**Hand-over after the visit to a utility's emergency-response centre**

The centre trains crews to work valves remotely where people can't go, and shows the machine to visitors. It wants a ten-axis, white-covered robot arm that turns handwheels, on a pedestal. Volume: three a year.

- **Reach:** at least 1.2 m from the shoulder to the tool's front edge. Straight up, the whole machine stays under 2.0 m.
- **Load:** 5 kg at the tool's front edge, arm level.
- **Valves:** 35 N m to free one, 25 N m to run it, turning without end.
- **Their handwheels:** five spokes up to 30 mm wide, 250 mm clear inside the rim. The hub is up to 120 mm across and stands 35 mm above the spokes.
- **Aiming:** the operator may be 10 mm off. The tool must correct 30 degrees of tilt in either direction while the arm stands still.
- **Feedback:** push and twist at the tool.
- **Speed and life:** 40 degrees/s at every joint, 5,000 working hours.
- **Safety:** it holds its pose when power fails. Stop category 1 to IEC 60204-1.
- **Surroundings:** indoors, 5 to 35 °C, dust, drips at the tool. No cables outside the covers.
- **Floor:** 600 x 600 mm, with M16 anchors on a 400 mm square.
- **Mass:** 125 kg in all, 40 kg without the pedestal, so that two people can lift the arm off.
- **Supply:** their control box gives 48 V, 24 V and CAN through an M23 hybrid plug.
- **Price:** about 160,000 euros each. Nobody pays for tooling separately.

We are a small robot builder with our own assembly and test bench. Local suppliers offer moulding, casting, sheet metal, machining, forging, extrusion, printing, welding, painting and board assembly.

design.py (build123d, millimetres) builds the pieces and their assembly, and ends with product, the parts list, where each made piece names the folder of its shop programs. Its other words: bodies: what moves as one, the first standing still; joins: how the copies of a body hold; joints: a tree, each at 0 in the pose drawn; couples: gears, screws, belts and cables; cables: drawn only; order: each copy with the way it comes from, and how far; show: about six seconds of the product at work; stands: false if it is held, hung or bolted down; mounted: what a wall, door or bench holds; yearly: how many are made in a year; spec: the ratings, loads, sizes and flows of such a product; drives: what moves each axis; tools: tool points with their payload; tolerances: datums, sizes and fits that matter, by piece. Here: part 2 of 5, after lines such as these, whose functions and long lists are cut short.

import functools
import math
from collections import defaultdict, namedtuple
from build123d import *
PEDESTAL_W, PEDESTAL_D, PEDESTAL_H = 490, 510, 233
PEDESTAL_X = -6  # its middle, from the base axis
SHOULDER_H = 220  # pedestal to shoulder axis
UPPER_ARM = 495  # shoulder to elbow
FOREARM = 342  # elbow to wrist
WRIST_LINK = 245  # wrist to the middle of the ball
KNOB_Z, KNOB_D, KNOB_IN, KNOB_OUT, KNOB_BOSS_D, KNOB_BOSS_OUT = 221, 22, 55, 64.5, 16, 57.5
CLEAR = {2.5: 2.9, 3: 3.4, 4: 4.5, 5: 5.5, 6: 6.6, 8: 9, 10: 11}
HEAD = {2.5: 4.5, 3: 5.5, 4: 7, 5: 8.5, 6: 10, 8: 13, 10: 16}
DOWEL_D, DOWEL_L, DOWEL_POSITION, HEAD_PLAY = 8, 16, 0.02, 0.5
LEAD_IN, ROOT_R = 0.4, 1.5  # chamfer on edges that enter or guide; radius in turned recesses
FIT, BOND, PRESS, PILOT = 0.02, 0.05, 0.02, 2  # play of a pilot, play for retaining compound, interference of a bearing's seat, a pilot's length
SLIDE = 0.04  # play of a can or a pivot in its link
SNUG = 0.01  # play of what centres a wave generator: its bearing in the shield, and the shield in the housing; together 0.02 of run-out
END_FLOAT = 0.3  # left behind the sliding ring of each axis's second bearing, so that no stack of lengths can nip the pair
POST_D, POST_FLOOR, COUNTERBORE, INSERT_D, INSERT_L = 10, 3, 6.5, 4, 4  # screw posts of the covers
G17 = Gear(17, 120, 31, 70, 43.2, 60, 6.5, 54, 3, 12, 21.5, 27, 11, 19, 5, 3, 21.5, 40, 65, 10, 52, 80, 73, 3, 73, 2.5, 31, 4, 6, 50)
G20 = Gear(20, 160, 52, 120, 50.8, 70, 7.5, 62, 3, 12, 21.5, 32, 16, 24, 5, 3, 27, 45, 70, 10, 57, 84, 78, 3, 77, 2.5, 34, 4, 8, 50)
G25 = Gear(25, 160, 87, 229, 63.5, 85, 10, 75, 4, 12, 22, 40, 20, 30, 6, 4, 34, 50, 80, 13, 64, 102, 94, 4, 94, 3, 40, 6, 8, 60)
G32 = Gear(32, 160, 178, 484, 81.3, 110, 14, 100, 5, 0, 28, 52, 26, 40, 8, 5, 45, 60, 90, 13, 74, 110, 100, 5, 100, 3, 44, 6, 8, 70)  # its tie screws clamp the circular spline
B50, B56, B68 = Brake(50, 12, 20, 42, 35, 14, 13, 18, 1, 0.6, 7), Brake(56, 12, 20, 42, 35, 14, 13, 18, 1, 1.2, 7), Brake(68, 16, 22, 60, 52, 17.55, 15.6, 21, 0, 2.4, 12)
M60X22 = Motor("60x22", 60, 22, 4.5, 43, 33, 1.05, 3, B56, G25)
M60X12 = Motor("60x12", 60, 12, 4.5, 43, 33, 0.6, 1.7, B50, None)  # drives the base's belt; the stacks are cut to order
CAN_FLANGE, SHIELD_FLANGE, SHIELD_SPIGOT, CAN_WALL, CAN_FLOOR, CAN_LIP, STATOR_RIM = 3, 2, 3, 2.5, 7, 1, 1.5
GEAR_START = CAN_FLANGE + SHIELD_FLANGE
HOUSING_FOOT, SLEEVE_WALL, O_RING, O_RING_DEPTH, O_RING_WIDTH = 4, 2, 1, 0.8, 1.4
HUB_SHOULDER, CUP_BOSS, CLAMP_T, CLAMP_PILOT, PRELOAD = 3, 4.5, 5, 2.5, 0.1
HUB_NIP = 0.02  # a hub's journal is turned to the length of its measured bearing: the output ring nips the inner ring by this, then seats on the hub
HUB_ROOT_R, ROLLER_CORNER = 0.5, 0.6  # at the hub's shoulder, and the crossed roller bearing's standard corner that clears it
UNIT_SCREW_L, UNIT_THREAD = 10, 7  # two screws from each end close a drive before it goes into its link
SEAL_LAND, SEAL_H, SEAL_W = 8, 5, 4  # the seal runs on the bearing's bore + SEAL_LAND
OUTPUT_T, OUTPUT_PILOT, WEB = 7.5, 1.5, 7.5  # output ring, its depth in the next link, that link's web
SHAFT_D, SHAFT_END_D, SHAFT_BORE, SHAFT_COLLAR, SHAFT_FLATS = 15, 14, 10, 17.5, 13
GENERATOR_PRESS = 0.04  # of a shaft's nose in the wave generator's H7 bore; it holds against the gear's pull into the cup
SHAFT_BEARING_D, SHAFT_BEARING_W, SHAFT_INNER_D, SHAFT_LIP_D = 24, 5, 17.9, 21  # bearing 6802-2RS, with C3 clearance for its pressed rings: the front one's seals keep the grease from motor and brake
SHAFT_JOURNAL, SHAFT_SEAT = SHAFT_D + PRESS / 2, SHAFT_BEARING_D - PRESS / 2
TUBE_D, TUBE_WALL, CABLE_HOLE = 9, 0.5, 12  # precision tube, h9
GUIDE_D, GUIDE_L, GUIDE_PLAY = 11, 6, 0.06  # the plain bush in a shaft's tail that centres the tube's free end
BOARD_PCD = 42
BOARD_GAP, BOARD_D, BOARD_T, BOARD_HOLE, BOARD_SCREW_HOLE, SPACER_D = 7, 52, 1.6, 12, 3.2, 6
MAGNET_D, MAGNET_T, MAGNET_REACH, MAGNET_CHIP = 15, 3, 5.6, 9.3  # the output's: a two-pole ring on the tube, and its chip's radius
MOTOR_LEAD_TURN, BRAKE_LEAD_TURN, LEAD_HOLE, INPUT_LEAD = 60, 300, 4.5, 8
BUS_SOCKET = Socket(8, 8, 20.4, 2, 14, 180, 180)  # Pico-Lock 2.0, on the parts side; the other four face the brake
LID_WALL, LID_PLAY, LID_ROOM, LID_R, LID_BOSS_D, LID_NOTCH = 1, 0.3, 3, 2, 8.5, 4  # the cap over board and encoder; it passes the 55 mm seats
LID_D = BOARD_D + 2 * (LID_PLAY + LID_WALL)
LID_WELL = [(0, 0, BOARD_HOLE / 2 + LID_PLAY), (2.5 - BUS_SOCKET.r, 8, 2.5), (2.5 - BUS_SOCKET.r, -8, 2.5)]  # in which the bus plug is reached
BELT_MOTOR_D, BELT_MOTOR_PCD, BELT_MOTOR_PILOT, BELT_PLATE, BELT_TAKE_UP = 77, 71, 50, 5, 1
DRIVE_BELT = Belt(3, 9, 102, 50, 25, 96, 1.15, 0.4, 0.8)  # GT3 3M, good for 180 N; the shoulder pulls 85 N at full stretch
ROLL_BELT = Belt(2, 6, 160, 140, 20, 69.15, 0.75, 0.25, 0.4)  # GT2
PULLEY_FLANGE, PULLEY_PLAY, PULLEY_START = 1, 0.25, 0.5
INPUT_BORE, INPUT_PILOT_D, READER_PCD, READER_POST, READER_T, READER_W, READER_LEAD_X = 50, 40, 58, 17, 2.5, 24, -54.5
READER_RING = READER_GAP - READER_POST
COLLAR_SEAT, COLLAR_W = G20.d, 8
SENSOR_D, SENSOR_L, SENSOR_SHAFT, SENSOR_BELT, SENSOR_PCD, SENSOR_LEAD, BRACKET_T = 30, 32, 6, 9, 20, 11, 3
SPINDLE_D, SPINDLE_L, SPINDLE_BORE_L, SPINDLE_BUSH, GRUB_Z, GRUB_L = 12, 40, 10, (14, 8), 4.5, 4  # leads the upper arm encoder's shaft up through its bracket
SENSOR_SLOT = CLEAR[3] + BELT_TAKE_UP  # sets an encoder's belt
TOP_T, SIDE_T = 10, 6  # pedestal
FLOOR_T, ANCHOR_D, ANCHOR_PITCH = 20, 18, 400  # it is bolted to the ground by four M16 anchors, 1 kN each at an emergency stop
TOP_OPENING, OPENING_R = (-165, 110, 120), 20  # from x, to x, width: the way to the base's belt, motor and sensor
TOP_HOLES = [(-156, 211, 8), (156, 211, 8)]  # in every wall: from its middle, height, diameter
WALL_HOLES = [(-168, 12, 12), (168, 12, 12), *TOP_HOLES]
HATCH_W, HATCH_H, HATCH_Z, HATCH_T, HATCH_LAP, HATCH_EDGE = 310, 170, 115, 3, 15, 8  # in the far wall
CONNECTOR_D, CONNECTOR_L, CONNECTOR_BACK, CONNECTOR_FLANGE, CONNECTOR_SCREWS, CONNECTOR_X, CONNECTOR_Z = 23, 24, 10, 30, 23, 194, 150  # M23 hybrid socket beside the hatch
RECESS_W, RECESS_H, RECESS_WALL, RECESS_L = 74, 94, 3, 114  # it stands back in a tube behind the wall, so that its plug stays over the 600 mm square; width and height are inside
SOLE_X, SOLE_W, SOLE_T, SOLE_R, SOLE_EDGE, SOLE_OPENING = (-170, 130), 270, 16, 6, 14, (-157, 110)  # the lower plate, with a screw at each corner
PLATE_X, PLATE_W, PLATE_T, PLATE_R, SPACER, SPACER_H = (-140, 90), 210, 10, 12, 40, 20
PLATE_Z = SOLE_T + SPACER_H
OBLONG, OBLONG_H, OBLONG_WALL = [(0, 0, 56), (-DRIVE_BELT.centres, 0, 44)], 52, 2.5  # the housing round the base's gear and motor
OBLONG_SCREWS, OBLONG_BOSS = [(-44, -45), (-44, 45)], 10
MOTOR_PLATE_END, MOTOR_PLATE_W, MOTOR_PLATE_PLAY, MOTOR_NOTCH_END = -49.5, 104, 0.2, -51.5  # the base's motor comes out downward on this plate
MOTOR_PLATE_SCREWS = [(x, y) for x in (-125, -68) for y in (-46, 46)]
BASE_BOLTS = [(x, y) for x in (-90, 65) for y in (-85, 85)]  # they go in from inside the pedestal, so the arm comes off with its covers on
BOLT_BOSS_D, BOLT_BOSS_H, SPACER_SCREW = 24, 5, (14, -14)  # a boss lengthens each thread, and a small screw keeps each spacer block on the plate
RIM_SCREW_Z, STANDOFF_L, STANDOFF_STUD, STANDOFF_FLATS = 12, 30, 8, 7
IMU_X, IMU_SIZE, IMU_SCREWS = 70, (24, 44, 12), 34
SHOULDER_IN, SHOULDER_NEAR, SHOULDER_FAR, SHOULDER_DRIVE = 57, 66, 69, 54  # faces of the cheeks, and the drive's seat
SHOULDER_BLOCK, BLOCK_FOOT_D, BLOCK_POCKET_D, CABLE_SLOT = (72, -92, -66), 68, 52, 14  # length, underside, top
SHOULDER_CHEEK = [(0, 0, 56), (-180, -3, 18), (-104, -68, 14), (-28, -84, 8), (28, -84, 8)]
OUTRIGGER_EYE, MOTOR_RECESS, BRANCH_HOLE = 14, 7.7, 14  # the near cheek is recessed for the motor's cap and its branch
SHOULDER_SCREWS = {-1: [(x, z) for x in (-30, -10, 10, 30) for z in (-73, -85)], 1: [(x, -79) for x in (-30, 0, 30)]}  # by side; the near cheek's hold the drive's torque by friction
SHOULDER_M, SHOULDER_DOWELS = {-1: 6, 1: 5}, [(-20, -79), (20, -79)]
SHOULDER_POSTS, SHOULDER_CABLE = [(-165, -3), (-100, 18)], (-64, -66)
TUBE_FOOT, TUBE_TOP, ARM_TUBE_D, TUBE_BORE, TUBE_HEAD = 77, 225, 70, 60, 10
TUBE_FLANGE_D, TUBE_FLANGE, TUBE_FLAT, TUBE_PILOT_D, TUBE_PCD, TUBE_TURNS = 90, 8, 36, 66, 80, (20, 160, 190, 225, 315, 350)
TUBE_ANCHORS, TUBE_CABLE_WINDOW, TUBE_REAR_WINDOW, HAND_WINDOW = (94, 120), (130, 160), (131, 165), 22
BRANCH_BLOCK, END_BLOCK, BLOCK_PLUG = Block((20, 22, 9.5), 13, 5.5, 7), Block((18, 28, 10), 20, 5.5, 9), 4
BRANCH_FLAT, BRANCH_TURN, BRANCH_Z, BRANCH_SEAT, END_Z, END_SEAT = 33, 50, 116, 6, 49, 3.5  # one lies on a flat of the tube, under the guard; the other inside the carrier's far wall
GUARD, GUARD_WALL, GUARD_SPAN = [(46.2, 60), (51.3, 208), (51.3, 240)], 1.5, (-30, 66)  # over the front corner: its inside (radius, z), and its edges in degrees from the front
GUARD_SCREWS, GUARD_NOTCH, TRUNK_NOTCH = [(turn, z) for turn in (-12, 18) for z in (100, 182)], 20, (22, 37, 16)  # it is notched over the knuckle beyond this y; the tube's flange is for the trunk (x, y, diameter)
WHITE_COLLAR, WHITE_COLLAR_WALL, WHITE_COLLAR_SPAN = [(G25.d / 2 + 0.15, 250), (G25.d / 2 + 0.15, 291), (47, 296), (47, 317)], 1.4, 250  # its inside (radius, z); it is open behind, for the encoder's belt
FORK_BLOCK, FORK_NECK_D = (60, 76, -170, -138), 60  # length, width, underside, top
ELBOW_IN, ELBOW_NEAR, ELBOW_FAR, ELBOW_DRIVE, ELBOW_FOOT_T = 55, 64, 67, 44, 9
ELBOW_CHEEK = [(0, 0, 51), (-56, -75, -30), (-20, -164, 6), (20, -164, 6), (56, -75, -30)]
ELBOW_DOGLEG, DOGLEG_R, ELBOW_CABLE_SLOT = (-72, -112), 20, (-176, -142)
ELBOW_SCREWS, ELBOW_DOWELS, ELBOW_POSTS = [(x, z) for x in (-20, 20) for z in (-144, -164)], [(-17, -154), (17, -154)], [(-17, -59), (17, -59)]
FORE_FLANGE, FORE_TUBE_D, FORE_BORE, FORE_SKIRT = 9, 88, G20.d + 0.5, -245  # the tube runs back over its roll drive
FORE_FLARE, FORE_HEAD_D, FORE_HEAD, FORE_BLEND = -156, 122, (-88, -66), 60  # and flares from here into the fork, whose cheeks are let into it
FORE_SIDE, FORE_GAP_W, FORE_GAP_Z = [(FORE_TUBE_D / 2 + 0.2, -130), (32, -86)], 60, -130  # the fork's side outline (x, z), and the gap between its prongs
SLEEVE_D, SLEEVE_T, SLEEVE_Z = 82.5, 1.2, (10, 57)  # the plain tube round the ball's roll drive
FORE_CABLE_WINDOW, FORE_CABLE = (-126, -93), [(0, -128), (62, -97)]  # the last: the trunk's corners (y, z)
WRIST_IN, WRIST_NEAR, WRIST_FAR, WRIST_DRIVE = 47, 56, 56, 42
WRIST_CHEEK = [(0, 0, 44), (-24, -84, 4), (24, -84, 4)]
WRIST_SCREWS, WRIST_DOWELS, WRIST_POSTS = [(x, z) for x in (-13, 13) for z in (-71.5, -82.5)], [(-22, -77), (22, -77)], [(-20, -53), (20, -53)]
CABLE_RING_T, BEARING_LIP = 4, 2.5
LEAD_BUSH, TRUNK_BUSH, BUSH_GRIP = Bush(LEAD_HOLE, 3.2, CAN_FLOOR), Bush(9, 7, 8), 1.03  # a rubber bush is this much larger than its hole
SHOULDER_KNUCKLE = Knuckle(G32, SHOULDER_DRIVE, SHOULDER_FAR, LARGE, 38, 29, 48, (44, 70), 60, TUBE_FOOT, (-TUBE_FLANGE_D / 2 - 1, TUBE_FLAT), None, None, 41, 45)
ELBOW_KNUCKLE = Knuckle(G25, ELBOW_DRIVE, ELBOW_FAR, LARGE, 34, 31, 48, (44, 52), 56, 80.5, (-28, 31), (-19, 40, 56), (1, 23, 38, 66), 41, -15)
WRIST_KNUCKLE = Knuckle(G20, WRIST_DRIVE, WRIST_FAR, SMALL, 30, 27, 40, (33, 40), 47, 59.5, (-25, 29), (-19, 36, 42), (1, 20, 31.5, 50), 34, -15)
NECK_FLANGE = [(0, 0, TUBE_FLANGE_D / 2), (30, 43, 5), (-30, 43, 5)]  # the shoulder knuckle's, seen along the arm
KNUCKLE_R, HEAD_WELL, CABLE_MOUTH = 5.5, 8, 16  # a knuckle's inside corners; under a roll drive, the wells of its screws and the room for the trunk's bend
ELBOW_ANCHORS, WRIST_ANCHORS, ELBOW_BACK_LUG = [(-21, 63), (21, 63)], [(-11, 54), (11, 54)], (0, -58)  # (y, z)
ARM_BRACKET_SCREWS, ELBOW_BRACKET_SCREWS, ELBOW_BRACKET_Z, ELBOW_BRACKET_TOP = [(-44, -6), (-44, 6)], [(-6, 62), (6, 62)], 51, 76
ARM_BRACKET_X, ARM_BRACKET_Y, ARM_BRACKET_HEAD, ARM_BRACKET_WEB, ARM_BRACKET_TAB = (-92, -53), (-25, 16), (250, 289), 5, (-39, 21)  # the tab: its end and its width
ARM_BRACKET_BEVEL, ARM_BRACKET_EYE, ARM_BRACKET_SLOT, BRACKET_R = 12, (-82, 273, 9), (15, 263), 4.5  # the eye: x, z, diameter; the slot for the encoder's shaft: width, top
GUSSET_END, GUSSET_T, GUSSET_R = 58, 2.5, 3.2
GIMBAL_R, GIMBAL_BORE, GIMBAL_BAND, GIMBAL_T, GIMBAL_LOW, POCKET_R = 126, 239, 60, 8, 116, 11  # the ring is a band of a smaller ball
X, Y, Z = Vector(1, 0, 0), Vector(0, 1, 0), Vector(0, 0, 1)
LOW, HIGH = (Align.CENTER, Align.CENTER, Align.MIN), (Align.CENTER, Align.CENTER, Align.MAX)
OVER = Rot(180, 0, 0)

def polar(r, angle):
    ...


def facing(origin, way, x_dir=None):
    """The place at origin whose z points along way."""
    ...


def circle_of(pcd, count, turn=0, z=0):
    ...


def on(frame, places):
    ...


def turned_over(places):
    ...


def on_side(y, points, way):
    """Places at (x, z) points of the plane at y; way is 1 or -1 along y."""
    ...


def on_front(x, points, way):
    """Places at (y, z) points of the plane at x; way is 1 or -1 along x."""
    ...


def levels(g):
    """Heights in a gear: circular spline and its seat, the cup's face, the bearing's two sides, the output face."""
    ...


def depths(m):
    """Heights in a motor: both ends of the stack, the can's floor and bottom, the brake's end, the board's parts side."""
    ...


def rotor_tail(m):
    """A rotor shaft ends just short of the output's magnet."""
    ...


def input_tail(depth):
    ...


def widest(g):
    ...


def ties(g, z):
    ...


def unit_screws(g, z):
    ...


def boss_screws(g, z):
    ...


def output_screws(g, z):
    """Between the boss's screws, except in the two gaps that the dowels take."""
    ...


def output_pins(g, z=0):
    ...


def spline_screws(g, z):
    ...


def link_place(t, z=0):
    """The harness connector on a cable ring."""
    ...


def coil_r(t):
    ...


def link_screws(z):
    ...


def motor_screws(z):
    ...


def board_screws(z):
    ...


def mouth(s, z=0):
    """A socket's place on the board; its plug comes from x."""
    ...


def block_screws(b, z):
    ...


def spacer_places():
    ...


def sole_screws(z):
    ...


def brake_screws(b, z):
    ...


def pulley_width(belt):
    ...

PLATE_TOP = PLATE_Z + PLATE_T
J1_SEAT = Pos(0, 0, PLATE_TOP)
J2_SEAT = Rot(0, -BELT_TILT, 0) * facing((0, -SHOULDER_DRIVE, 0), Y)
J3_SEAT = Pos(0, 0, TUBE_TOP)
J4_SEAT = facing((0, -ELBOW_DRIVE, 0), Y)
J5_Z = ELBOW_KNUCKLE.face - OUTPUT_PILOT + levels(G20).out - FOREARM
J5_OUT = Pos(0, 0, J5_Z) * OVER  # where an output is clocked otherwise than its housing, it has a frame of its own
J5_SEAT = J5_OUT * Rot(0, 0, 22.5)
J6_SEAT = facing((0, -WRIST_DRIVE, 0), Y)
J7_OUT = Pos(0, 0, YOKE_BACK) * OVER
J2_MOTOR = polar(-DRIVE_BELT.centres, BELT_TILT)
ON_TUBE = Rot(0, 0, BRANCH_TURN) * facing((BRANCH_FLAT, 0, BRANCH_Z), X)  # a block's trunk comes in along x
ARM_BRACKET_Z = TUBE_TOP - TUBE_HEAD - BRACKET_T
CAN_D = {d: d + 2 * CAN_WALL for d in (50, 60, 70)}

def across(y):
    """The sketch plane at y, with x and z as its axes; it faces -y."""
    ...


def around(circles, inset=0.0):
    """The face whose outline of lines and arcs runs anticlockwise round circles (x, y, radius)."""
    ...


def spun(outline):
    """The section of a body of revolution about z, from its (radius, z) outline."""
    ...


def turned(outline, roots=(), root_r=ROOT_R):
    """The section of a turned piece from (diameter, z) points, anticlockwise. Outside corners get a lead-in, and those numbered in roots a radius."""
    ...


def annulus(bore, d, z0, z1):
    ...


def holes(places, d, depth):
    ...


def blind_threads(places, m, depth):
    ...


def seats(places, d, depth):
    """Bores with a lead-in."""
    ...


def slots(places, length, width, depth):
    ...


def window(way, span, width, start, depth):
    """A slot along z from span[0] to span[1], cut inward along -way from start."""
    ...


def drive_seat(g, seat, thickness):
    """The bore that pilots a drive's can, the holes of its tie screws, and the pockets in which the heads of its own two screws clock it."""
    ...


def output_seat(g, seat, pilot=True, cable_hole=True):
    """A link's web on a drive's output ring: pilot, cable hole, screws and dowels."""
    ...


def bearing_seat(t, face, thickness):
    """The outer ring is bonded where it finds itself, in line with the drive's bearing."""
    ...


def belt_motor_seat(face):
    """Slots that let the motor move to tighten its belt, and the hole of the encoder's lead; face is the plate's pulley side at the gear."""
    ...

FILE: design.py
# ======================================================================================================== pieces of the drives
def make_gear_housing(g):
    z = levels(g)
    top, waist = z.top - CLAMP_PILOT - PRELOAD, g.pcd - CLEAR[g.tie_m] - 2 * ROOT_R - 0.6
    foot = GEAR_START + HOUSING_FOOT if waist >= g.spline_d + 2 * SLEEVE_WALL else z.seat + HOUSING_FOOT
    groove, cup, step = g.spline_d + 2 * O_RING_WIDTH, g.teeth_d + 2, z.seat + 3 * g.spline_m + 2 if g.spline_screws else z.cup + 0.5
    mouth = [(g.spline_d, GEAR_START + O_RING_DEPTH), (groove, GEAR_START + O_RING_DEPTH), (groove, GEAR_START)] if g.spline_screws else [(g.spline_d, GEAR_START)]
    with BuildPart() as housing:
        revolve(turned([
            (widest(g), GEAR_START), (widest(g), foot), (waist, foot), (waist, z.race - 3), (g.d, z.race - 3), (g.d, top), (g.race_d - PRESS, top), (g.race_d - PRESS, z.race),
            (g.roller_pcd + 3, z.race), (g.roller_pcd + 3, step), (cup, step), (cup, z.seat), (g.spline_d, z.seat), *mouth], roots=(2, 3)), Axis.Z)
        holes(ties(g, top), CLEAR[g.tie_m], top)
        blind_threads(unit_screws(g, top), g.unit_m, UNIT_THREAD)
        if g.spline_screws:
            blind_threads(turned_over(spline_screws(g, z.seat)), g.spline_m, 2 * g.spline_m + 1.5)
            blind_threads(turned_over(unit_screws(g, GEAR_START)), g.unit_m, UNIT_THREAD)
        else:
            holes(unit_screws(g, foot), g.unit_m, HOUSING_FOOT)
    return housing.part


def make_clamp_ring(g):
    """Presses the crossed roller bearing's split ring shut, holds the lip seal and takes the tie screws."""
    z = levels(g).top
    low, high, seal = z - CLAMP_PILOT, z + CLAMP_T, g.bore + SEAL_LAND + 2 * SEAL_H
    with BuildPart() as ring:
        revolve(turned([(g.race_d, low), (g.d, low), (g.d, high), (seal, high), (seal, high - SEAL_W), (g.roller_pcd + 2, high - SEAL_W), (g.roller_pcd + 2, z), (g.race_d, z)]), Axis.Z)
        holes(ties(g, high), g.tie_m, high - low)
        holes(unit_screws(g, high), CLEAR[g.unit_m], high - low)
        holes(unit_screws(g, high), HEAD[g.unit_m] + HEAD_PLAY, g.unit_m)
    return ring.part


def make_hub(g):
    z = levels(g)
    top, shoulder, spigot, bore = z.top - CLAMP_PILOT - HUB_NIP, g.roller_pcd - 3, g.boss_bore - FIT, TUBE_D + BOND
    with BuildPart() as hub:
        revolve(turned([
            (bore, z.cup - PILOT), (spigot, z.cup - PILOT), (spigot, z.cup), (shoulder, z.cup), (shoulder, z.race), (g.bore + PRESS, z.race), (g.bore + PRESS, top), (bore, top)],
            roots=(5,), root_r=HUB_ROOT_R), Axis.Z)
        holes(boss_screws(g, top), g.boss_m, top - z.cup)
        holes(output_screws(g, top), g.out_m, top - z.cup)
        holes(output_pins(g, top), g.pin_d - PRESS, top - z.cup)  # reamed undersize, to keep the dowels
    return hub.part


def make_output_ring(g):
    z = levels(g)
    low, spigot, d = z.top - CLAMP_PILOT, g.bore - FIT, g.bore + SEAL_LAND - FIT
    with BuildPart() as ring:
        revolve(turned([(CABLE_HOLE, low), (spigot, low), (spigot, z.top), (d, z.top), (d, z.out), (CABLE_HOLE, z.out)]), Axis.Z)
        holes(output_screws(g, z.out), CLEAR[g.out_m], z.out - low)
        holes(output_pins(g, z.out), g.pin_d, z.out - low)
    return ring.part


def make_shield(g=None):
    """Closes the motor toward the gear and carries the shaft's front bearing, which slides in it; without a gear, the belt motor's.
    The size 32 shield bears on the circular spline, and the faces there take flange sealant."""
    d, spigot, rim = (g.d, g.spline_d - SNUG, g.stator_d) if g else (BELT_MOTOR_D, BELT_MOTOR_PILOT - 0.2, M60X12.d)
    low, face, lip, boss, seat = CAN_FLANGE - PILOT, GEAR_START + SHIELD_SPIGOT, CAN_FLANGE + SHAFT_BEARING_W + END_FLOAT, SHAFT_BEARING_D + 5, SHAFT_BEARING_D + SNUG
    outside = [(d, CAN_FLANGE), (d, GEAR_START), (spigot, GEAR_START), (spigot, face), (boss, face), (boss, lip + CAN_LIP)]
    if g and not g.spline_screws:
        outside = [(spigot, CAN_FLANGE), (spigot, levels(g).spline), (g.teeth_d + 2, levels(g).spline), (g.teeth_d + 2, lip + CAN_LIP)]
    with BuildPart() as shield:
        revolve(turned([
            (rim - 2 * STATOR_RIM, low), (rim, low), (rim, CAN_FLANGE), *outside,
            (SHAFT_LIP_D, lip + CAN_LIP), (SHAFT_LIP_D, lip), (seat, lip), (seat, CAN_FLANGE), (rim - 2 * STATOR_RIM, CAN_FLANGE)]), Axis.Z)
        flange_holes(g, outside[1][1], CAN_FLANGE) if g else holes(motor_screws(GEAR_START), CLEAR[3], SHIELD_FLANGE)
    return shield.part


def flange_holes(g, top, under):
    holes(ties(g, top), CLEAR[g.tie_m], top - under)
    holes(unit_screws(g, top), CLEAR[g.unit_m], top - under)


def rear_bearing(floor):
    """The underside of a shaft's rear bearing, in a can's floor."""
    return floor - CAN_FLOOR + CAN_LIP


def bearing_floor(floor, lip_inside):
    """The bore through a can's floor, from the inside out. A brake's spigot clamps the bearing's outer ring against the lip."""
    lip = floor - CAN_LIP if lip_inside else rear_bearing(floor)
    first, second = (SHAFT_LIP_D, SHAFT_SEAT) if lip_inside else (SHAFT_SEAT, SHAFT_LIP_D)
    return [(first, floor), (first, lip), (second, lip), (second, floor - CAN_FLOOR)]


def make_motor_can(m):
    z, g = depths(m), m.gear
    d, flange, under = CAN_D[m.d] - SLIDE, g.d if g else BELT_MOTOR_D, 0 if g else -CAN_FLANGE
    with BuildPart() as can:
        revolve(turned([
            (d, z.bottom), (d, under), (flange, under), (flange, CAN_FLANGE), (m.d + BOND, CAN_FLANGE), (m.d + BOND, z.stack), (m.d - 2 * STATOR_RIM, z.stack),
            (m.d - 2 * STATOR_RIM, z.floor), *bearing_floor(z.floor, lip_inside=m.brake)]), Axis.Z)
        flange_holes(g, CAN_FLANGE, under) if g else holes(motor_screws(CAN_FLANGE), 3, CAN_FLANGE - under)
        holes(board_screws(z.floor) + (brake_screws(m.brake, z.floor) if m.brake else []), 3, CAN_FLOOR)
        holes(circle_of(BOARD_PCD, 1, MOTOR_LEAD_TURN, z.floor), LEAD_HOLE, CAN_FLOOR)
    return can.part


def input_floor(depth, brake):
    """A can with a brake in it carries the belt plate on a spigot."""
    return CAN_FLOOR - depth + (BELT_PLATE if brake else 0)


def input_brake(depth):
    return Pos(0, 0, input_floor(depth, B68)) * Rot(0, 180, 0) * Rot(0, 0, 90)


def input_lead(g, depth):
    """Where the brake's lead leaves the can, toward the motor."""
    return facing((-CAN_D[g.stator_d] / 2, 0, input_floor(depth, B68) + B68.length + INPUT_LEAD), -X)


def make_input_can(g, depth, brake=None):
    """Stands in the motor's place where a belt drives the gear."""
    d, mouth, floor = CAN_D[g.stator_d] - SLIDE, CAN_FLANGE - PILOT - 0.5, input_floor(depth, brake)
    face, bore = floor - CAN_FLOOR, g.stator_d + BOND
    inside = [(bore, floor)] if brake else [(bore, mouth), (INPUT_BORE, mouth), (INPUT_BORE, floor)]
    end = [(INPUT_PILOT_D - FIT, -depth), (INPUT_PILOT_D - FIT, face)] if brake else []
    with BuildPart() as can:
        revolve(turned([(SHAFT_LIP_D, -depth), *end, (d, face), (d, 0), (g.d, 0), (g.d, CAN_FLANGE), (bore, CAN_FLANGE), *inside, *bearing_floor(floor, lip_inside=False)[:-1]]), Axis.Z)
        flange_holes(g, CAN_FLANGE, 0)
        if brake:
            holes(circle_of(READER_PCD, 6, 90, floor) + turned_over(on(input_brake(depth), brake_screws(brake, 0))), 3, CAN_FLOOR)
            holes([input_lead(g, depth)], LEAD_HOLE, 2 * CAN_WALL)
        else:
            blind_threads(turned_over(circle_of(READER_PCD, 6, 90, face)), 3, 7)
    return can.part


def shaft_flats(flats, z0, z1):
    with Locations(*((side * (flats - BOND + SHAFT_D) / 2, 0, z0) for side in (-1, 1))):
        Box(SHAFT_D, SHAFT_D, z1 - z0, align=LOW, mode=Mode.SUBTRACT)


def shaft(nose, floor, shoulder, tail, middle=(), geared=True):
    """A hollow shaft in two 6802 bearings. Its nose (from, to) and its tail have two flats each. In a gear, the wave generator is pressed on the nose, and the tail takes the tube's guide."""
    end, collar, tip = SHAFT_END_D - BOND, rear_bearing(floor) + SHAFT_BEARING_W, SHAFT_END_D + (GENERATOR_PRESS if geared else -BOND)
    bore = [(SHAFT_BORE, tail + GUIDE_L), (GUIDE_D, tail + GUIDE_L), (GUIDE_D, tail)] if geared else [(SHAFT_BORE, tail)]
    with BuildPart() as body:
        revolve(turned([
            *bore, (end, tail), (end, shoulder), (SHAFT_JOURNAL, shoulder), (SHAFT_JOURNAL, collar), (SHAFT_COLLAR, collar), *middle, (SHAFT_COLLAR, CAN_FLANGE),
            (SHAFT_JOURNAL, CAN_FLANGE), (SHAFT_JOURNAL, nose[0]), (tip, nose[0]), (tip, nose[1]), (SHAFT_BORE, nose[1])]), Axis.Z)
        for span in (nose, (tail, shoulder)):
            shaft_flats(SHAFT_FLATS, *span)
    return body.part


def make_rotor_shaft(m):
    z, seat, rim, pulley = depths(m), m.rotor_bore - BOND, m.rotor_bore + 3, GEAR_START + BELT_PLATE + PULLEY_START
    nose = levels(m.gear)[:2] if m.gear else (pulley, pulley + pulley_width(DRIVE_BELT))
    middle = [(SHAFT_COLLAR, z.stack), (seat, z.stack), (seat, z.stack_top), (rim, z.stack_top), (rim, z.stack_top + 1.5), (SHAFT_COLLAR, z.stack_top + 1.5)]
    return shaft(nose, z.floor, rear_bearing(z.floor), rotor_tail(m), middle, geared=m.gear)


def make_input_shaft(g, depth, brake=None):
    floor = input_floor(depth, brake)
    with BuildPart() as body:
        add(shaft(levels(g)[:2], floor, -depth - PULLEY_START, input_tail(depth)))
        if brake:
            shaft_flats(brake.shaft_flats, floor - CAN_LIP, floor - brake.hub_reach + brake.length)
    return body.part


def drive_tube(g, ring):
    """Turns with the output: it guards the cable from the rotor, and brings the output's angle back to its magnet ring."""
    with BuildPart() as tube:
        revolve(annulus(TUBE_D - 2 * TUBE_WALL, TUBE_D, ring, levels(g).top - CLAMP_PILOT - 0.5), Axis.Z)
    return tube.part


def make_wire_tube(m):
    return drive_tube(m.gear, depths(m).brake - MAGNET_REACH)


def make_encoder_tube(g, depth):
    return drive_tube(g, READER_RING - depth)


def make_servo_board():
    with BuildPart() as board:
        with BuildSketch():
            Circle(BOARD_D / 2)
            Circle(BOARD_HOLE / 2, mode=Mode.SUBTRACT)
        extrude(amount=BOARD_T)
        holes(board_screws(BOARD_T), BOARD_SCREW_HOLE, BOARD_T)
    return board.part


def make_board_cap(m, leads=()):
    """Shuts board, plugs and encoder in; z = 0 is the board's back. Its skirt goes over a small brake and ends on a wider one. A belt motor's has a notch for each lead from the gear."""
    z, top = depths(m), BOARD_T + LID_ROOM + LID_WALL
    rim = z.board + BOARD_T - (z.bottom if m.brake and m.brake.d < BOARD_D else z.brake) + LID_PLAY
    with BuildPart() as cap:
        with BuildSketch(Plane.XZ) as section:
            Polygon((0, top - LID_WALL), (LID_D / 2 - LID_WALL, top - LID_WALL), (LID_D / 2 - LID_WALL, rim), (LID_D / 2, rim), (LID_D / 2, top), (0, top), align=None)
            for inset in (0, LID_WALL):
                fillet(section.vertices().sort_by_distance((LID_D / 2 - inset, top - inset))[0], LID_R - inset)
        revolve(axis=Axis.Z)
        extrude(Pos(0, 0, top) * around(LID_WELL, -LID_WALL), amount=BOARD_T + LID_PLAY - top)
        extrude(around(LID_WELL), amount=top, mode=Mode.SUBTRACT)
        with Locations(mouth(BUS_SOCKET, BOARD_T) * Pos(LID_PLAY, 0)):
            Box(BUS_SOCKET.length, BUS_SOCKET.width + 2 * LID_PLAY, BUS_SOCKET.height + LID_PLAY, align=(Align.MAX, Align.CENTER, Align.MIN), mode=Mode.SUBTRACT)
        rods(board_screws(BOARD_T), LID_BOSS_D, LID_ROOM + LID_WALL / 2)
        screw_wells(board_screws(BOARD_T))
        for socket in leads:
            with Locations(Rot(0, 0, socket.turn) * Pos(BOARD_D / 2, 0)):
                Box(LID_NOTCH, LID_NOTCH, -rim, align=HIGH, mode=Mode.SUBTRACT)
    return cap.part


# ======================================================================================================== links
def make_pedestal_top():
    x0, x1, width = TOP_OPENING
    with BuildPart() as top:
        with BuildSketch():
            with Locations((PEDESTAL_X, 0)):
                Rectangle(PEDESTAL_W, PEDESTAL_D)
            with Locations(((x0 + x1) / 2, 0)):
                RectangleRounded(x1 - x0, width, OPENING_R, mode=Mode.SUBTRACT)
        extrude(amount=-TOP_T)
        holes(spacer_places(), CLEAR[10], TOP_T)
        holes(sole_screws(0), 8, TOP_T)
    return top.part


def make_pedestal_floor():
    with BuildPart() as floor:
        Box(PEDESTAL_W - 2 * SIDE_T, PEDESTAL_D - 2 * SIDE_T, FLOOR_T, align=LOW)
        with GridLocations(ANCHOR_PITCH, ANCHOR_PITCH, 2, 2):
            Hole(ANCHOR_D / 2)
    return floor.part


def hatch_screws(z):
    return [Pos(i * (HATCH_W / 2 - HATCH_EDGE), j * (HATCH_H / 2 - HATCH_EDGE), z) for i in (-1, 1) for j in (-1, 1)]


def make_pedestal_front(hatch=False):
    with BuildPart() as wall:
        with BuildSketch():
            Rectangle(PEDESTAL_W, PEDESTAL_H - TOP_T, align=(Align.CENTER, Align.MIN))
            for x, z, d in WALL_HOLES:
                with Locations((x, z)):
                    Circle(d / 2, mode=Mode.SUBTRACT)
            if hatch:
                with Locations((0, HATCH_Z)):
                    RectangleRounded(HATCH_W - 2 * HATCH_LAP, HATCH_H - 2 * HATCH_LAP, OPENING_R, mode=Mode.SUBTRACT)
                with Locations((CONNECTOR_X, CONNECTOR_Z)):
                    RectangleRounded(RECESS_W, RECESS_H, RECESS_WALL, mode=Mode.SUBTRACT)
        extrude(amount=SIDE_T)
        if hatch:
            holes(on(Pos(0, HATCH_Z), hatch_screws(SIDE_T)), 4, SIDE_T)
    return wall.part


def make_pedestal_side():
    with BuildPart() as wall:
        Box(PEDESTAL_D - 2 * SIDE_T, PEDESTAL_H - TOP_T, SIDE_T, align=(Align.CENTER, Align.MIN, Align.MIN))
        for x, z, d in TOP_HOLES:
            holes([Pos(x, z, SIDE_T)], d, SIDE_T)
    return wall.part


def connector_screws(z):
    return [Pos(i * CONNECTOR_SCREWS / 2, j * CONNECTOR_SCREWS / 2, z) for i in (-1, 1) for j in (-1, 1)]


def make_pedestal_hatch():
    with BuildPart() as hatch:
        with BuildSketch():
            RectangleRounded(HATCH_W, HATCH_H, HATCH_EDGE)
        extrude(amount=HATCH_T)
        holes(hatch_screws(HATCH_T), CLEAR[4], HATCH_T)
    return hatch.part


def make_socket_tube():
    """The recess behind the rear wall; z = 0 is the wall's inner face."""
    with BuildPart() as tube:
        with BuildSketch():
            RectangleRounded(RECESS_W + 2 * RECESS_WALL, RECESS_H + 2 * RECESS_WALL, 2 * RECESS_WALL)
            RectangleRounded(RECESS_W, RECESS_H, RECESS_WALL, mode=Mode.SUBTRACT)
        extrude(amount=-RECESS_L)
    return tube.part


def make_socket_plate():
    """Closes the recess and carries the M23 socket."""
    with BuildPart() as plate:
        with BuildSketch():
            RectangleRounded(RECESS_W + 2 * RECESS_WALL, RECESS_H + 2 * RECESS_WALL, 2 * RECESS_WALL)
        extrude(amount=-SIDE_T)
        holes([Pos()], CONNECTOR_D, SIDE_T)
        holes(connector_screws(0), 3, SIDE_T)
    return plate.part


def make_lower_plate():
    """Stays on the pedestal; it carries the four blocks and the base cover."""
    with BuildPart() as plate:
        with BuildSketch():
            for (x0, x1), width, r, mode in ((SOLE_X, SOLE_W, SOLE_R, Mode.ADD), (SOLE_OPENING, TOP_OPENING[2], OPENING_R, Mode.SUBTRACT)):
                with Locations(((x0 + x1) / 2, 0)):
                    RectangleRounded(x1 - x0, width, r, mode=mode)
        extrude(amount=SOLE_T)
        holes([Pos(*at, SOLE_T) for at in BASE_BOLTS], CLEAR[10], SOLE_T)
        holes(sole_screws(SOLE_T), CLEAR[8], SOLE_T)
        blind_threads(rim_screws(SOLE_W / 2), 4, STANDOFF_STUD + 1.5)
    return plate.part


def make_base_housing():
    """One oblong case round the base's gear and motor; the gear's head and the motor's cap pass its deck."""
    deck = OBLONG_H - OBLONG_WALL
    with BuildPart() as housing:
        extrude(around(OBLONG), amount=OBLONG_H)
        with BuildSketch() as room:
            add(around(OBLONG, OBLONG_WALL))
            with Locations(*OBLONG_SCREWS):
                Circle(OBLONG_BOSS / 2, mode=Mode.SUBTRACT)
            fillet([corner for edge in room.edges().filter_by(GeomType.LINE) for corner in edge.vertices() if abs(corner.X - OBLONG_SCREWS[0][0]) < OBLONG_BOSS], POCKET_R)
        extrude(amount=deck, mode=Mode.SUBTRACT)
        holes([Pos(0, 0, OBLONG_H)], G25.d + 1, OBLONG_WALL)
        holes([Pos(-DRIVE_BELT.centres, 0, OBLONG_H)], LID_D + 2 * BELT_TAKE_UP + 1, OBLONG_WALL)
        blind_threads([Pos(*at) * OVER for at in OBLONG_SCREWS], 4, 8)
    return housing.part


def make_spacer_block():
    with BuildPart() as block:
        Box(SPACER, SPACER, SPACER_H, align=LOW)
        holes([Pos(0, 0, SPACER_H)], CLEAR[10], SPACER_H)
        blind_threads([Pos(*SPACER_SCREW, SPACER_H)], 4, 8)
    return block.part


def imu_screws(z):
    return [Pos(0, side * IMU_SCREWS / 2, z) for side in (-1, 1)]

def make_base_plate():
    x0, x1 = PLATE_X
    with BuildPart() as plate:
        with BuildSketch(Plane.XY.offset(PLATE_Z)):
            with Locations(((x0 + x1) / 2, 0)):
                RectangleRounded(x1 - x0, PLATE_W, PLATE_R)
            with Locations((MOTOR_NOTCH_END, 0)):
                SlotOverall(PLATE_W, BELT_MOTOR_D + 3, align=(Align.MAX, Align.CENTER), mode=Mode.SUBTRACT)
        extrude(amount=PLATE_T)
        with BuildSketch(Plane.XY.offset(PLATE_Z)):
            with Locations((MOTOR_PLATE_END + MOTOR_PLATE_PLAY, 0)):
                RectangleRounded(PLATE_W, MOTOR_PLATE_W + 2 * MOTOR_PLATE_PLAY, PLATE_R, align=(Align.MAX, Align.CENTER))
        extrude(amount=BELT_PLATE, mode=Mode.SUBTRACT)
        rods([Pos(*at, PLATE_TOP) for at in BASE_BOLTS], BOLT_BOSS_D, BOLT_BOSS_H)
        holes([Pos(*at, PLATE_TOP + BOLT_BOSS_H) for at in BASE_BOLTS], 10, PLATE_T + BOLT_BOSS_H)
        holes([place * Pos(*SPACER_SCREW, PLATE_TOP) for place in spacer_places()], CLEAR[4], PLATE_T)
        holes([Pos(*at, PLATE_TOP) for at in MOTOR_PLATE_SCREWS], 4, PLATE_T)
        holes([Pos(*at, PLATE_TOP) for at in OBLONG_SCREWS], CLEAR[4], PLATE_T)
        drive_seat(G25, J1_SEAT, PLATE_T)
        holes(turned_over(ties(G25, PLATE_Z)), HEAD[G25.tie_m] + 1.5, PLATE_T - BELT_PLATE)  # the heads lie clear of the belt
        holes(on(Pos(IMU_X, 0), imu_screws(PLATE_TOP)), 3, PLATE_T)
    return plate.part


def make_motor_plate():
    """Lies in the base plate's underside, turned over."""
    with BuildPart() as plate:
        with BuildSketch():
            with Locations((MOTOR_PLATE_END, 0)):
                RectangleRounded(MOTOR_PLATE_END - PLATE_X[0], MOTOR_PLATE_W, PLATE_R, align=(Align.MAX, Align.CENTER))
        extrude(amount=-BELT_PLATE)
        holes([Pos(*at) for at in MOTOR_PLATE_SCREWS], CLEAR[4], BELT_PLATE)
        belt_motor_seat(Pos())
    return plate.part


def cheek_seats(half, screws, m, dowels, sides=(-1, 1)):
    """Threads and dowel holes for the cheeks of a fork."""
    for side in sides:
        blind_threads(on_side(side * half, screws, side), m, 2 * m + 2)
        holes(on_side(side * half, dowels, side), DOWEL_D, DOWEL_L / 2 + 1)


def make_shoulder_block():
    length, low, top = SHOULDER_BLOCK
    out = PLATE_TOP + levels(G25).out - SHOULDER_H
    with BuildPart() as block:
        with Locations((0, 0, low)):
            Box(length, 2 * SHOULDER_IN, top - low, align=LOW)
            Cylinder(BLOCK_FOOT_D / 2, low - out + OUTPUT_PILOT, align=HIGH)
        holes([Pos(0, 0, top)], BLOCK_POCKET_D, top - out - WEB)
        slots([Pos(-length / 2, 0, top)], length, CABLE_SLOT, top - low - 4)
        output_seat(G25, Pos(0, 0, -SHOULDER_H) * J1_SEAT)
        for side in (-1, 1):
            cheek_seats(SHOULDER_IN, SHOULDER_SCREWS[side], SHOULDER_M[side], SHOULDER_DOWELS, [side])
    return block.part


def cheek_holes(side, inner, outer, foot, screws, m, dowels, posts, k, seat):
    """A fork's near cheek (side -1) carries the drive on a boss; the far one carries the trunnion's bearing and the cable ring."""
    g, t = k.gear, k.trunnion
    holes(on_side(side * foot, screws, side), CLEAR[m], outer - inner)
    holes(on_side(side * foot, dowels, side), DOWEL_D, outer - inner)
    if side < 0:
        boss = inner + seat.position.Y
        with Locations(seat):
            Cylinder(g.d / 2, boss, align=HIGH)
        drive_seat(g, seat, boss + outer - inner)
        holes(on_side(-inner, posts, 1), CLEAR[3], outer - inner)
        holes(on_side(-inner, posts, 1), COUNTERBORE, POST_FLOOR)
    else:
        face = facing((0, outer, 0), Y) * Rot(0, 0, k.link_turn)
        bearing_seat(t, face, outer - inner)
        holes(on(face, circle_of(t.ring_pcd, 6) + on(link_place(t), link_screws(0))) + on_side(outer, posts, 1), 3, outer - inner)


def make_shoulder_cheek(side):
    """The cheek runs out behind into the cable outrigger."""
    outer = SHOULDER_NEAR if side < 0 else SHOULDER_FAR
    with BuildPart() as cheek:
        with BuildSketch(across(side * SHOULDER_IN)):
            add(around(SHOULDER_CHEEK))
        extrude(amount=outer - SHOULDER_IN, dir=Y * side)
        if side < 0:
            extrude(across(-outer) * around([(*J2_MOTOR, LID_D / 2 + 2), (*SHOULDER_CABLE, 10)]), amount=MOTOR_RECESS, dir=Y, mode=Mode.SUBTRACT)
        holes(on_side(side * outer, [SHOULDER_CABLE], side), BRANCH_HOLE, outer - SHOULDER_IN)
        holes(on_side(side * outer, [SHOULDER_CHEEK[1][:2]], side), OUTRIGGER_EYE, outer - SHOULDER_IN)
        cheek_holes(side, SHOULDER_IN, outer, outer, SHOULDER_SCREWS[side], SHOULDER_M[side], SHOULDER_DOWELS, SHOULDER_POSTS, SHOULDER_KNUCKLE, J2_SEAT)
    return cheek.part


def make_belt_plate():
    """Carries the shoulder's motor"""
    with BuildPart() as plate:
        extrude(around([(0, 0, CAN_D[G32.stator_d] / 2), (-DRIVE_BELT.centres, 0, BELT_MOTOR_D / 2 + BELT_TAKE_UP)]), amount=-BELT_PLATE)
        seats([Pos(0, 0, -BELT_PLATE) * OVER], INPUT_PILOT_D, BELT_PLATE)
        holes(circle_of(READER_PCD, 6, 90), CLEAR[3], BELT_PLATE)
        belt_motor_seat(Pos())
    return plate.part


def knuckle_body(k, flange=0):
    """What the three pitch knuckles share: a hub on the drive's output ring, a hollow trunnion opposite it, and an arm up to the next link."""
    t, face = k.trunnion, levels(k.gear).out - OUTPUT_PILOT - k.seat
    near, far = k.neck_y
    with BuildPart() as body:
        with BuildSketch(across(k.top)) as front:
            add(around([(0, 0, k.hub_r), (0, k.slope[0], k.half)]))
            Rectangle(2 * k.half, k.face, align=(Align.CENTER, Align.MIN))
            if flange:
                with Locations((0, k.neck_z)):
                    Rectangle(flange, k.face - k.neck_z, align=(Align.CENTER, Align.MIN))
                fillet([front.vertices().sort_by_distance((x, k.neck_z))[0] for x in (-k.half, k.half)], KNUCKLE_R)
        extrude(amount=k.top - near)
        with BuildSketch(Plane.YZ) as side:
            Polygon((face, -k.hub_r), (k.top, -k.hub_r), (k.top, k.slope[0]), (far, k.slope[1]), (far, k.face), (near, k.face), (near, k.neck_z), (face, k.neck_z), align=None)
            fillet(side.vertices().sort_by_distance((far, k.slope[1]))[0], 2 * KNUCKLE_R)
            fillet(side.vertices().sort_by_distance((face, k.neck_z))[0], KNUCKLE_R)
        extrude(amount=k.face, both=True, mode=Mode.INTERSECT)
        shoulder, root = t.d + 2 * BEARING_LIP, k.far - t.race_w - END_FLOAT
        revolve(facing((0, 0, 0), Y) * turned([(0, k.top - 1), (shoulder, k.top - 1), (shoulder, root), (t.d - FIT, root), (t.d - FIT, k.far), (0, k.far)]), Axis.Y)
        seats([facing((0, k.far, 0), Y)], t.bore, k.far - face - OUTPUT_PILOT - WEB)
        output_seat(k.gear, facing((0, -k.seat, 0), Y))
        holes([Pos(coil_r(t), k.cable_y, k.face)], TRUNK_BUSH.hole, k.face)
    return body.part


def tube_screws(z):
    return [Pos(*polar(TUBE_PCD / 2, turn), z) for turn in TUBE_TURNS]


def make_shoulder_knuckle():
    """Its neck runs into the tube's flange with a radius on three sides, and the pocket is no deeper than the tube's pilot needs."""
    k = SHOULDER_KNUCKLE
    with BuildPart() as knuckle:
        add(knuckle_body(k, TUBE_FLANGE_D + 2))
        with BuildSketch(Plane.XY.offset(k.face)):
            Rectangle(2 * TUBE_FLANGE_D, 2 * TUBE_FLANGE_D)
            add(around(NECK_FLANGE), mode=Mode.SUBTRACT)
        extrude(amount=k.neck_z - k.face, mode=Mode.SUBTRACT)
        seats([Pos(0, 0, k.face)], TUBE_PILOT_D, PILOT + 0.5)
        holes(tube_screws(k.face), CLEAR[5], k.face - k.neck_z)
    return knuckle.part


def roll_knuckle(k, seat, g):
    """A knuckle whose top is the flange of a roll drive. The cable's window lies to one side of the throat; on the other a rib runs up its back, as deep as the round cover allows."""
    (x0, x1, sill, top), (edge, back, knee), root = k.window, k.rib, k.neck_y[1] - 1
    web = k.face - OUTPUT_PILOT - WEB
    with BuildPart() as knuckle:
        add(knuckle_body(k))
        with BuildSketch(Plane.YZ.offset(edge)) as rib:
            Polygon((k.top, k.slope[0]), (back, knee), (back, k.face), (root, k.face), (root, k.slope[0]), align=None)
            fillet(rib.vertices().sort_by_distance((back, knee))[0], 2 * KNUCKLE_R)
        extrude(amount=x0 - edge)
        with BuildSketch(across(k.top)):
            with Locations((x0, sill)):
                RectangleRounded(x1 - x0, top - sill, KNUCKLE_R, align=Align.MIN)
        extrude(amount=2 * k.top, mode=Mode.SUBTRACT)
        output_seat(g, seat)
        holes([Pos(0, 0, web)], CABLE_HOLE, web - k.neck_z)
        holes([Pos(0, 0, top)], CABLE_MOUTH, top - k.neck_z)
        rods(on(seat, output_screws(g, levels(g).out + WEB)), HEAD_WELL, web - k.neck_z + KNUCKLE_R, Mode.SUBTRACT)
    return knuckle.part


def make_elbow_knuckle():
    k = ELBOW_KNUCKLE
    wall = k.half - k.window[1] + KNUCKLE_R
    with BuildPart() as knuckle:
        add(roll_knuckle(k, Pos(0, 0, FOREARM) * J5_OUT, G20))
        holes(on_front(k.half, ELBOW_ANCHORS + ELBOW_BRACKET_SCREWS, 1), 3, wall)
        holes(on_front(k.half, [(0, ELBOW_BRACKET_Z + SENSOR_LEAD)], 1), LEAD_HOLE, wall)
    return knuckle.part


def make_wrist_knuckle():
    with BuildPart() as knuckle:
        add(roll_knuckle(WRIST_KNUCKLE, Pos(0, 0, WRIST_LINK) * J7_OUT, G17))
        blind_threads(on_front(WRIST_KNUCKLE.half, WRIST_ANCHORS, 1), 3, 6.5)
    return knuckle.part


def make_cable_ring(t):
    """Keeps the trunnion's bearing in, carries the harness connector, and guides the cable round the axis."""
    relief = t.race_d - 2 * BEARING_LIP
    with BuildPart() as ring:
        revolve(turned([(relief, 0), (t.ring_d, 0), (t.ring_d, CABLE_RING_T), (t.bore, CABLE_RING_T), (t.bore, 1), (relief, 1)]), Axis.Z)
        holes(circle_of(t.ring_pcd, 12, z=CABLE_RING_T) + on(link_place(t), link_screws(CABLE_RING_T)), CLEAR[3], CABLE_RING_T)
    return ring.part


def radial(r, turn, z):
    return facing((*polar(r, turn), z), Vector(polar(1, turn)), Z)


def guard_screws(r):
    return [radial(r, turn, z) for turn, z in GUARD_SCREWS]


def make_upper_tube():
    head, flange, step, can = TUBE_TOP - TUBE_HEAD, TUBE_FOOT + TUBE_FLANGE, TUBE_TOP + depths(M60X22).bottom - 1, CAN_D[60]
    pilot, low = TUBE_PILOT_D - 0.1, TUBE_FOOT - PILOT
    with BuildPart() as tube:
        revolve(turned([
            (TUBE_BORE, low), (pilot, low), (pilot, TUBE_FOOT), (TUBE_FLANGE_D, TUBE_FOOT), (TUBE_FLANGE_D, flange), (ARM_TUBE_D, flange), (ARM_TUBE_D, head),
            (G25.d, head), (G25.d, TUBE_TOP), (can, TUBE_TOP), (can, step), (TUBE_BORE, step)], roots=(5, 6)), Axis.Z)
        with Locations((0, TUBE_FLAT + 1, low)):
            Box(TUBE_FLANGE_D, TUBE_FLANGE_D, flange - low, align=(Align.CENTER, Align.MIN, Align.MIN), mode=Mode.SUBTRACT)
        holes([Pos(*TRUNK_NOTCH[:2], flange + ROOT_R)], TRUNK_NOTCH[2], TUBE_FLANGE + ROOT_R)
        holes(tube_screws(flange), 5, TUBE_FLANGE)
        holes(ties(G25, TUBE_TOP), CLEAR[G25.tie_m], TUBE_HEAD)  # the driver reaches the tie screws past the foot
        holes(unit_screws(G25, TUBE_TOP), HEAD[G25.unit_m] + HEAD_PLAY, G25.unit_m + HEAD_PLAY)
        holes([Pos(*at, TUBE_TOP) for at in ARM_BRACKET_SCREWS], 3, TUBE_HEAD)
        blind_threads([radial(G25.d / 2, turn, KNOB_Z) for turn in (90, 270)], 4, 8)
        holes([radial(ARM_TUBE_D / 2, 180, z) for z in TUBE_ANCHORS] + guard_screws(ARM_TUBE_D / 2), 3, ARM_TUBE_D / 4)
        with Locations(ON_TUBE):
            Box(BRANCH_BLOCK.size[0] + 4 * BLOCK_PLUG, ARM_TUBE_D, ARM_TUBE_D / 2 - BRANCH_FLAT, align=LOW, mode=Mode.SUBTRACT)
        holes(on(ON_TUBE, block_screws(BRANCH_BLOCK, 0)), 3, ARM_TUBE_D / 4)
        window(Vector(polar(1, BRANCH_TURN)), TUBE_CABLE_WINDOW, HAND_WINDOW, ARM_TUBE_D / 2, ARM_TUBE_D / 4)
        window(-X, TUBE_REAR_WINDOW, HAND_WINDOW, ARM_TUBE_D / 2, ARM_TUBE_D / 4)
    return tube.part


def curved_wall(inside, wall, start, end):
    """A wall about z between two angles, outside a line of (radius, z)."""
    revolve(Rot(0, 0, start) * spun([*((r + wall, z) for r, z in inside), *inside[::-1]]), Axis.Z, end - start)


def make_cable_guard():
    """Stands off the tube on four posts, over the trunk and its junction block, from the knuckle up to the roll drive."""
    posts, (_, low), (_, top) = guard_screws(ARM_TUBE_D / 2), GUARD[0], GUARD[-1]
    with BuildPart() as guard:
        rods(posts, POST_D, ARM_TUBE_D)
        revolve(Rot(0, 0, 180) * spun([(0, low), *((r + GUARD_WALL / 2, z) for r, z in GUARD), (0, top)]), Axis.Z, mode=Mode.INTERSECT)
        curved_wall(GUARD, GUARD_WALL, *GUARD_SPAN)
        with Locations((0, GUARD_NOTCH, TUBE_FOOT + TUBE_FLANGE)):
            Box(G25.d, G25.d, G25.d, align=(Align.MIN, Align.MIN, Align.MAX), mode=Mode.SUBTRACT)
        screw_wells(posts)
    return guard.part


def make_arm_collar():
    """Covers the roll joint and its encoder's pulley."""
    with BuildPart() as collar:
        curved_wall(WHITE_COLLAR, WHITE_COLLAR_WALL, -WHITE_COLLAR_SPAN / 2, WHITE_COLLAR_SPAN / 2)
    return collar.part


def sensor_screws(turn, z):
    return circle_of(SENSOR_PCD, 3, turn + 60, z)


def make_arm_bracket():
    """Holds the upper arm's absolute encoder under a block, in which the pulley's spindle runs."""
    (x0, x1), (y0, y1), (under, top), (end, tab), (slot, roof) = ARM_BRACKET_X, ARM_BRACKET_Y, ARM_BRACKET_HEAD, ARM_BRACKET_TAB, ARM_BRACKET_SLOT
    foot, axis = ARM_BRACKET_Z + BRACKET_T, Pos(-ROLL_BELT.centres, 0)
    with BuildPart() as bracket:
        with BuildSketch(Plane.XY.offset(ARM_BRACKET_Z)) as sole:
            Polygon((x0, y0), (x1, y0), (x1, -tab / 2), (end, -tab / 2), (end, tab / 2), (x1, tab / 2), (x1, y1), (x0, y1), align=None)
            fillet(sole.vertices().filter_by_position(Axis.Y, -tab / 2, tab / 2), BRACKET_R)
        extrude(amount=BRACKET_T)
        with Locations((x0, y0, foot)):
            Box(x1 - x0, y1 - y0, top - foot, align=Align.MIN)
        chamfer(bracket.edges().group_by(Axis.Z)[-1].sort_by(Axis.X)[0], ARM_BRACKET_BEVEL)
        with BuildSketch(Plane.YZ):
            with Locations((y0 + ARM_BRACKET_WEB, foot)):
                RectangleRounded(2 * SENSOR_D, under - foot, BRACKET_R, align=Align.MIN)
            with Locations((0, roof)):
                RectangleRounded(slot, SENSOR_L, BRACKET_R, align=(Align.CENTER, Align.MAX))
        extrude(amount=x0, mode=Mode.SUBTRACT)
        seats([axis * Pos(0, 0, top)], SPINDLE_BUSH[0], top - under)
        holes(on_side(y1, [ARM_BRACKET_EYE[:2]], 1), ARM_BRACKET_EYE[2], y1 - y0)
        slots([Pos(*at, foot) for at in ARM_BRACKET_SCREWS], SENSOR_SLOT, CLEAR[3], BRACKET_T)
        holes(on(axis, sensor_screws(90, foot)), CLEAR[3], BRACKET_T)
    return bracket.part


def make_encoder_spindle():
    """Its set screw bears on the flat of the encoder's shaft, and its own flat drives the pulley."""
    d, bore, end = SPINDLE_D - GUIDE_PLAY, SENSOR_SHAFT + BOND, SPINDLE_L + pulley_width(ROLL_BELT)
    with BuildPart() as spindle:
        revolve(turned([(0, SPINDLE_BORE_L), (bore, SPINDLE_BORE_L), (bore, 0), (d, 0), (d, SPINDLE_L), (SENSOR_SHAFT, SPINDLE_L), (SENSOR_SHAFT, end), (0, end)]), Axis.Z)
        with Locations(((SENSOR_SHAFT - 1) / 2, 0, SPINDLE_L)):
            Box(SPINDLE_D, SPINDLE_D, SPINDLE_L, align=(Align.MIN, Align.CENTER, Align.MIN), mode=Mode.SUBTRACT)
        holes([radial(SPINDLE_D / 2, 0, GRUB_Z)], 3, SPINDLE_D / 2)
    return spindle.part


def make_elbow_bracket():
    """Carries the forearm's absolute encoder on a shelf between two gussets."""
    x, z = ELBOW_KNUCKLE.half, ELBOW_BRACKET_Z
    with BuildPart() as bracket:
        with BuildSketch(Plane.XZ):
            Polygon((x, z), (GUSSET_END, z), (GUSSET_END, z + BRACKET_T), (x + BRACKET_T, ELBOW_BRACKET_TOP), (x, ELBOW_BRACKET_TOP), align=None)
        extrude(amount=SENSOR_D / 2, both=True)
        with BuildSketch(Plane.XY.offset(z)):
            with Locations((x + BRACKET_T, 0)):
                RectangleRounded(2 * SENSOR_D, SENSOR_D - 2 * GUSSET_T, GUSSET_R, align=(Align.MIN, Align.CENTER))
        extrude(amount=SENSOR_L, mode=Mode.SUBTRACT)
        with BuildSketch(Plane.XY.offset(z)):
            with Locations((ROLL_BELT.centres, 0)):
                Circle(SENSOR_D / 2)
                Rectangle(ROLL_BELT.centres - x, SENSOR_D, align=(Align.MAX, Align.CENTER))
        extrude(amount=-BRACKET_T)
        slots(on(Pos(ROLL_BELT.centres, 0), sensor_screws(180, z)), SENSOR_SLOT, CLEAR[3], BRACKET_T)
        holes(on_front(x + BRACKET_T, ELBOW_BRACKET_SCREWS, 1), CLEAR[3], BRACKET_T)
        holes(on_front(x + BRACKET_T, [(0, z + SENSOR_LEAD)], 1), LEAD_HOLE, BRACKET_T)
    return bracket.part


def make_elbow_block():
    length, width, low, top = FORK_BLOCK
    out, collar = TUBE_TOP + levels(G25).out - UPPER_ARM, COLLAR_SEAT
    with BuildPart() as block:
        revolve(turned([(0, out - OUTPUT_PILOT), (collar, out - OUTPUT_PILOT), (collar, out + WEB), (FORK_NECK_D, out + WEB), (FORK_NECK_D, low), (math.ceil(math.hypot(length, width)), low),
                        (math.ceil(math.hypot(length, width)), top), (0, top)], roots=(3, 4)), Axis.Z)
        with BuildSketch(Plane.XY.offset(low)):
            Circle(length + width)
            Rectangle(length + 2 * ROOT_R, width, mode=Mode.SUBTRACT)
        extrude(amount=top - low, mode=Mode.SUBTRACT)
        seats([Pos(0, 0, top)], BLOCK_POCKET_D, top - out - WEB)
        slots([Pos(0, width / 2, top) * Rot(0, 0, 90)], width, CABLE_SLOT, top - ELBOW_CABLE_SLOT[0] + 6)
        output_seat(G25, Pos(0, 0, -UPPER_ARM) * J3_SEAT)
        cheek_seats(width / 2, ELBOW_SCREWS, 5, ELBOW_DOWELS)
    return block.part


def make_elbow_cheek(side):
    """Steps out from the block to clear the elbow's barrel."""
    outer, foot, (high, low) = ELBOW_NEAR if side < 0 else ELBOW_FAR, FORK_BLOCK[1] / 2, ELBOW_DOGLEG
    knees = [(foot + ELBOW_FOOT_T, low), (outer, high), (ELBOW_IN, high), (foot, low)]
    outline = [(foot + ELBOW_FOOT_T, -UPPER_ARM), *knees[:2], (outer, UPPER_ARM), (ELBOW_IN, UPPER_ARM), *knees[2:], (foot, -UPPER_ARM)]
    with BuildPart() as cheek:
        extrude(across(side * foot) * around(ELBOW_CHEEK), amount=outer - foot, dir=Y * side)
        with BuildSketch(Plane.YZ) as dogleg:
            Polygon(*[(side * y, z) for y, z in outline[::side]], align=None)
            fillet([dogleg.vertices().sort_by_distance((side * y, z))[0] for y, z in knees], DOGLEG_R)
        extrude(amount=G25.d, both=True, mode=Mode.INTERSECT)
        cheek_holes(side, ELBOW_IN, outer, foot + ELBOW_FOOT_T, ELBOW_SCREWS, 5, ELBOW_DOWELS, ELBOW_POSTS, ELBOW_KNUCKLE, J4_SEAT)
        if side > 0:
            window(Y, ELBOW_CABLE_SLOT, CABLE_SLOT, foot + ELBOW_FOOT_T, ELBOW_FOOT_T)
    return cheek.part


def forearm_blank():
    """The forearm as turned: a tube with a bell at one end, and the roll drive's flange inside it."""
    (low, top), flange, can = FORE_HEAD, J5_Z + FORE_FLANGE, CAN_D[50]
    with BuildPart() as blank:
        revolve(turned([
            (FORE_BORE, FORE_SKIRT), (FORE_TUBE_D, FORE_SKIRT), (FORE_TUBE_D, FORE_FLARE), (FORE_HEAD_D, low), (FORE_HEAD_D, top),
            (FORE_BORE, top), (FORE_BORE, flange), (can, flange), (can, J5_Z), (FORE_BORE, J5_Z)]), Axis.Z)
        fillet(blank.edges().filter_by(GeomType.CIRCLE).filter_by_position(Axis.Z, FORE_FLARE - 1, low + 1), FORE_BLEND)
    return blank.part


def make_forearm():
    """A smooth tube that flares into the two prongs of the wrist's fork."""
    (low, top), (wide, _), (narrow, _) = FORE_HEAD, *FORE_SIDE
    side = [(wide, -FOREARM), *FORE_SIDE, (narrow, 0)]
    with BuildPart() as arm:
        add(forearm_blank())
        with BuildSketch(Plane.XZ) as outline:
            Polygon(*side, *[(-x, z) for x, z in side[::-1]], align=None)
            fillet(outline.vertices().filter_by_position(Axis.Y, FORE_FLARE, top), FORE_BLEND)
        extrude(amount=WRIST_FAR, both=True, mode=Mode.INTERSECT)
        with BuildSketch(Plane.YZ):
            add(around([(0, 0, FORE_GAP_W / 2), (0, FORE_GAP_Z + FORE_GAP_W / 2, FORE_GAP_W / 2)]))
            with Locations(*((way * (WRIST_IN + FORE_GAP_W / 2), low) for way in (-1, 1))):
                Rectangle(FORE_GAP_W, -low, align=(Align.CENTER, Align.MIN))
        extrude(amount=FORE_HEAD_D, both=True, mode=Mode.SUBTRACT)
        holes(on(J5_SEAT, ties(G20, 0)), CLEAR[G20.tie_m], FORE_FLANGE)  # the driver reaches the tie screws down the bore
        holes(on(J5_SEAT, unit_screws(G20, 0)), HEAD[G20.unit_m] + HEAD_PLAY, G20.unit_m + HEAD_PLAY)
        for way in (-1, 1):
            holes(on_side(way * WRIST_IN, WRIST_SCREWS, way), 4, WRIST_IN)
            holes(on_side(way * WRIST_IN, WRIST_DOWELS, way), DOWEL_D, WRIST_IN)
        window(Y, FORE_CABLE_WINDOW, CABLE_SLOT, WRIST_FAR, WRIST_FAR)
    return arm.part


def make_wrist_sleeve():
    with BuildPart() as tube:
        revolve(annulus(SLEEVE_D - 2 * SLEEVE_T, SLEEVE_D, *SLEEVE_Z), Axis.Z)
    return tube.part


def make_wrist_cheek(side):
    outer = WRIST_NEAR if side < 0 else WRIST_FAR
    with BuildPart() as cheek:
        extrude(across(side * WRIST_IN) * around(WRIST_CHEEK), amount=outer - WRIST_IN, dir=Y * side)
        cheek_holes(side, WRIST_IN, outer, outer, WRIST_SCREWS, 4, WRIST_DOWELS, WRIST_POSTS, WRIST_KNUCKLE, J6_SEAT)
    return cheek.part
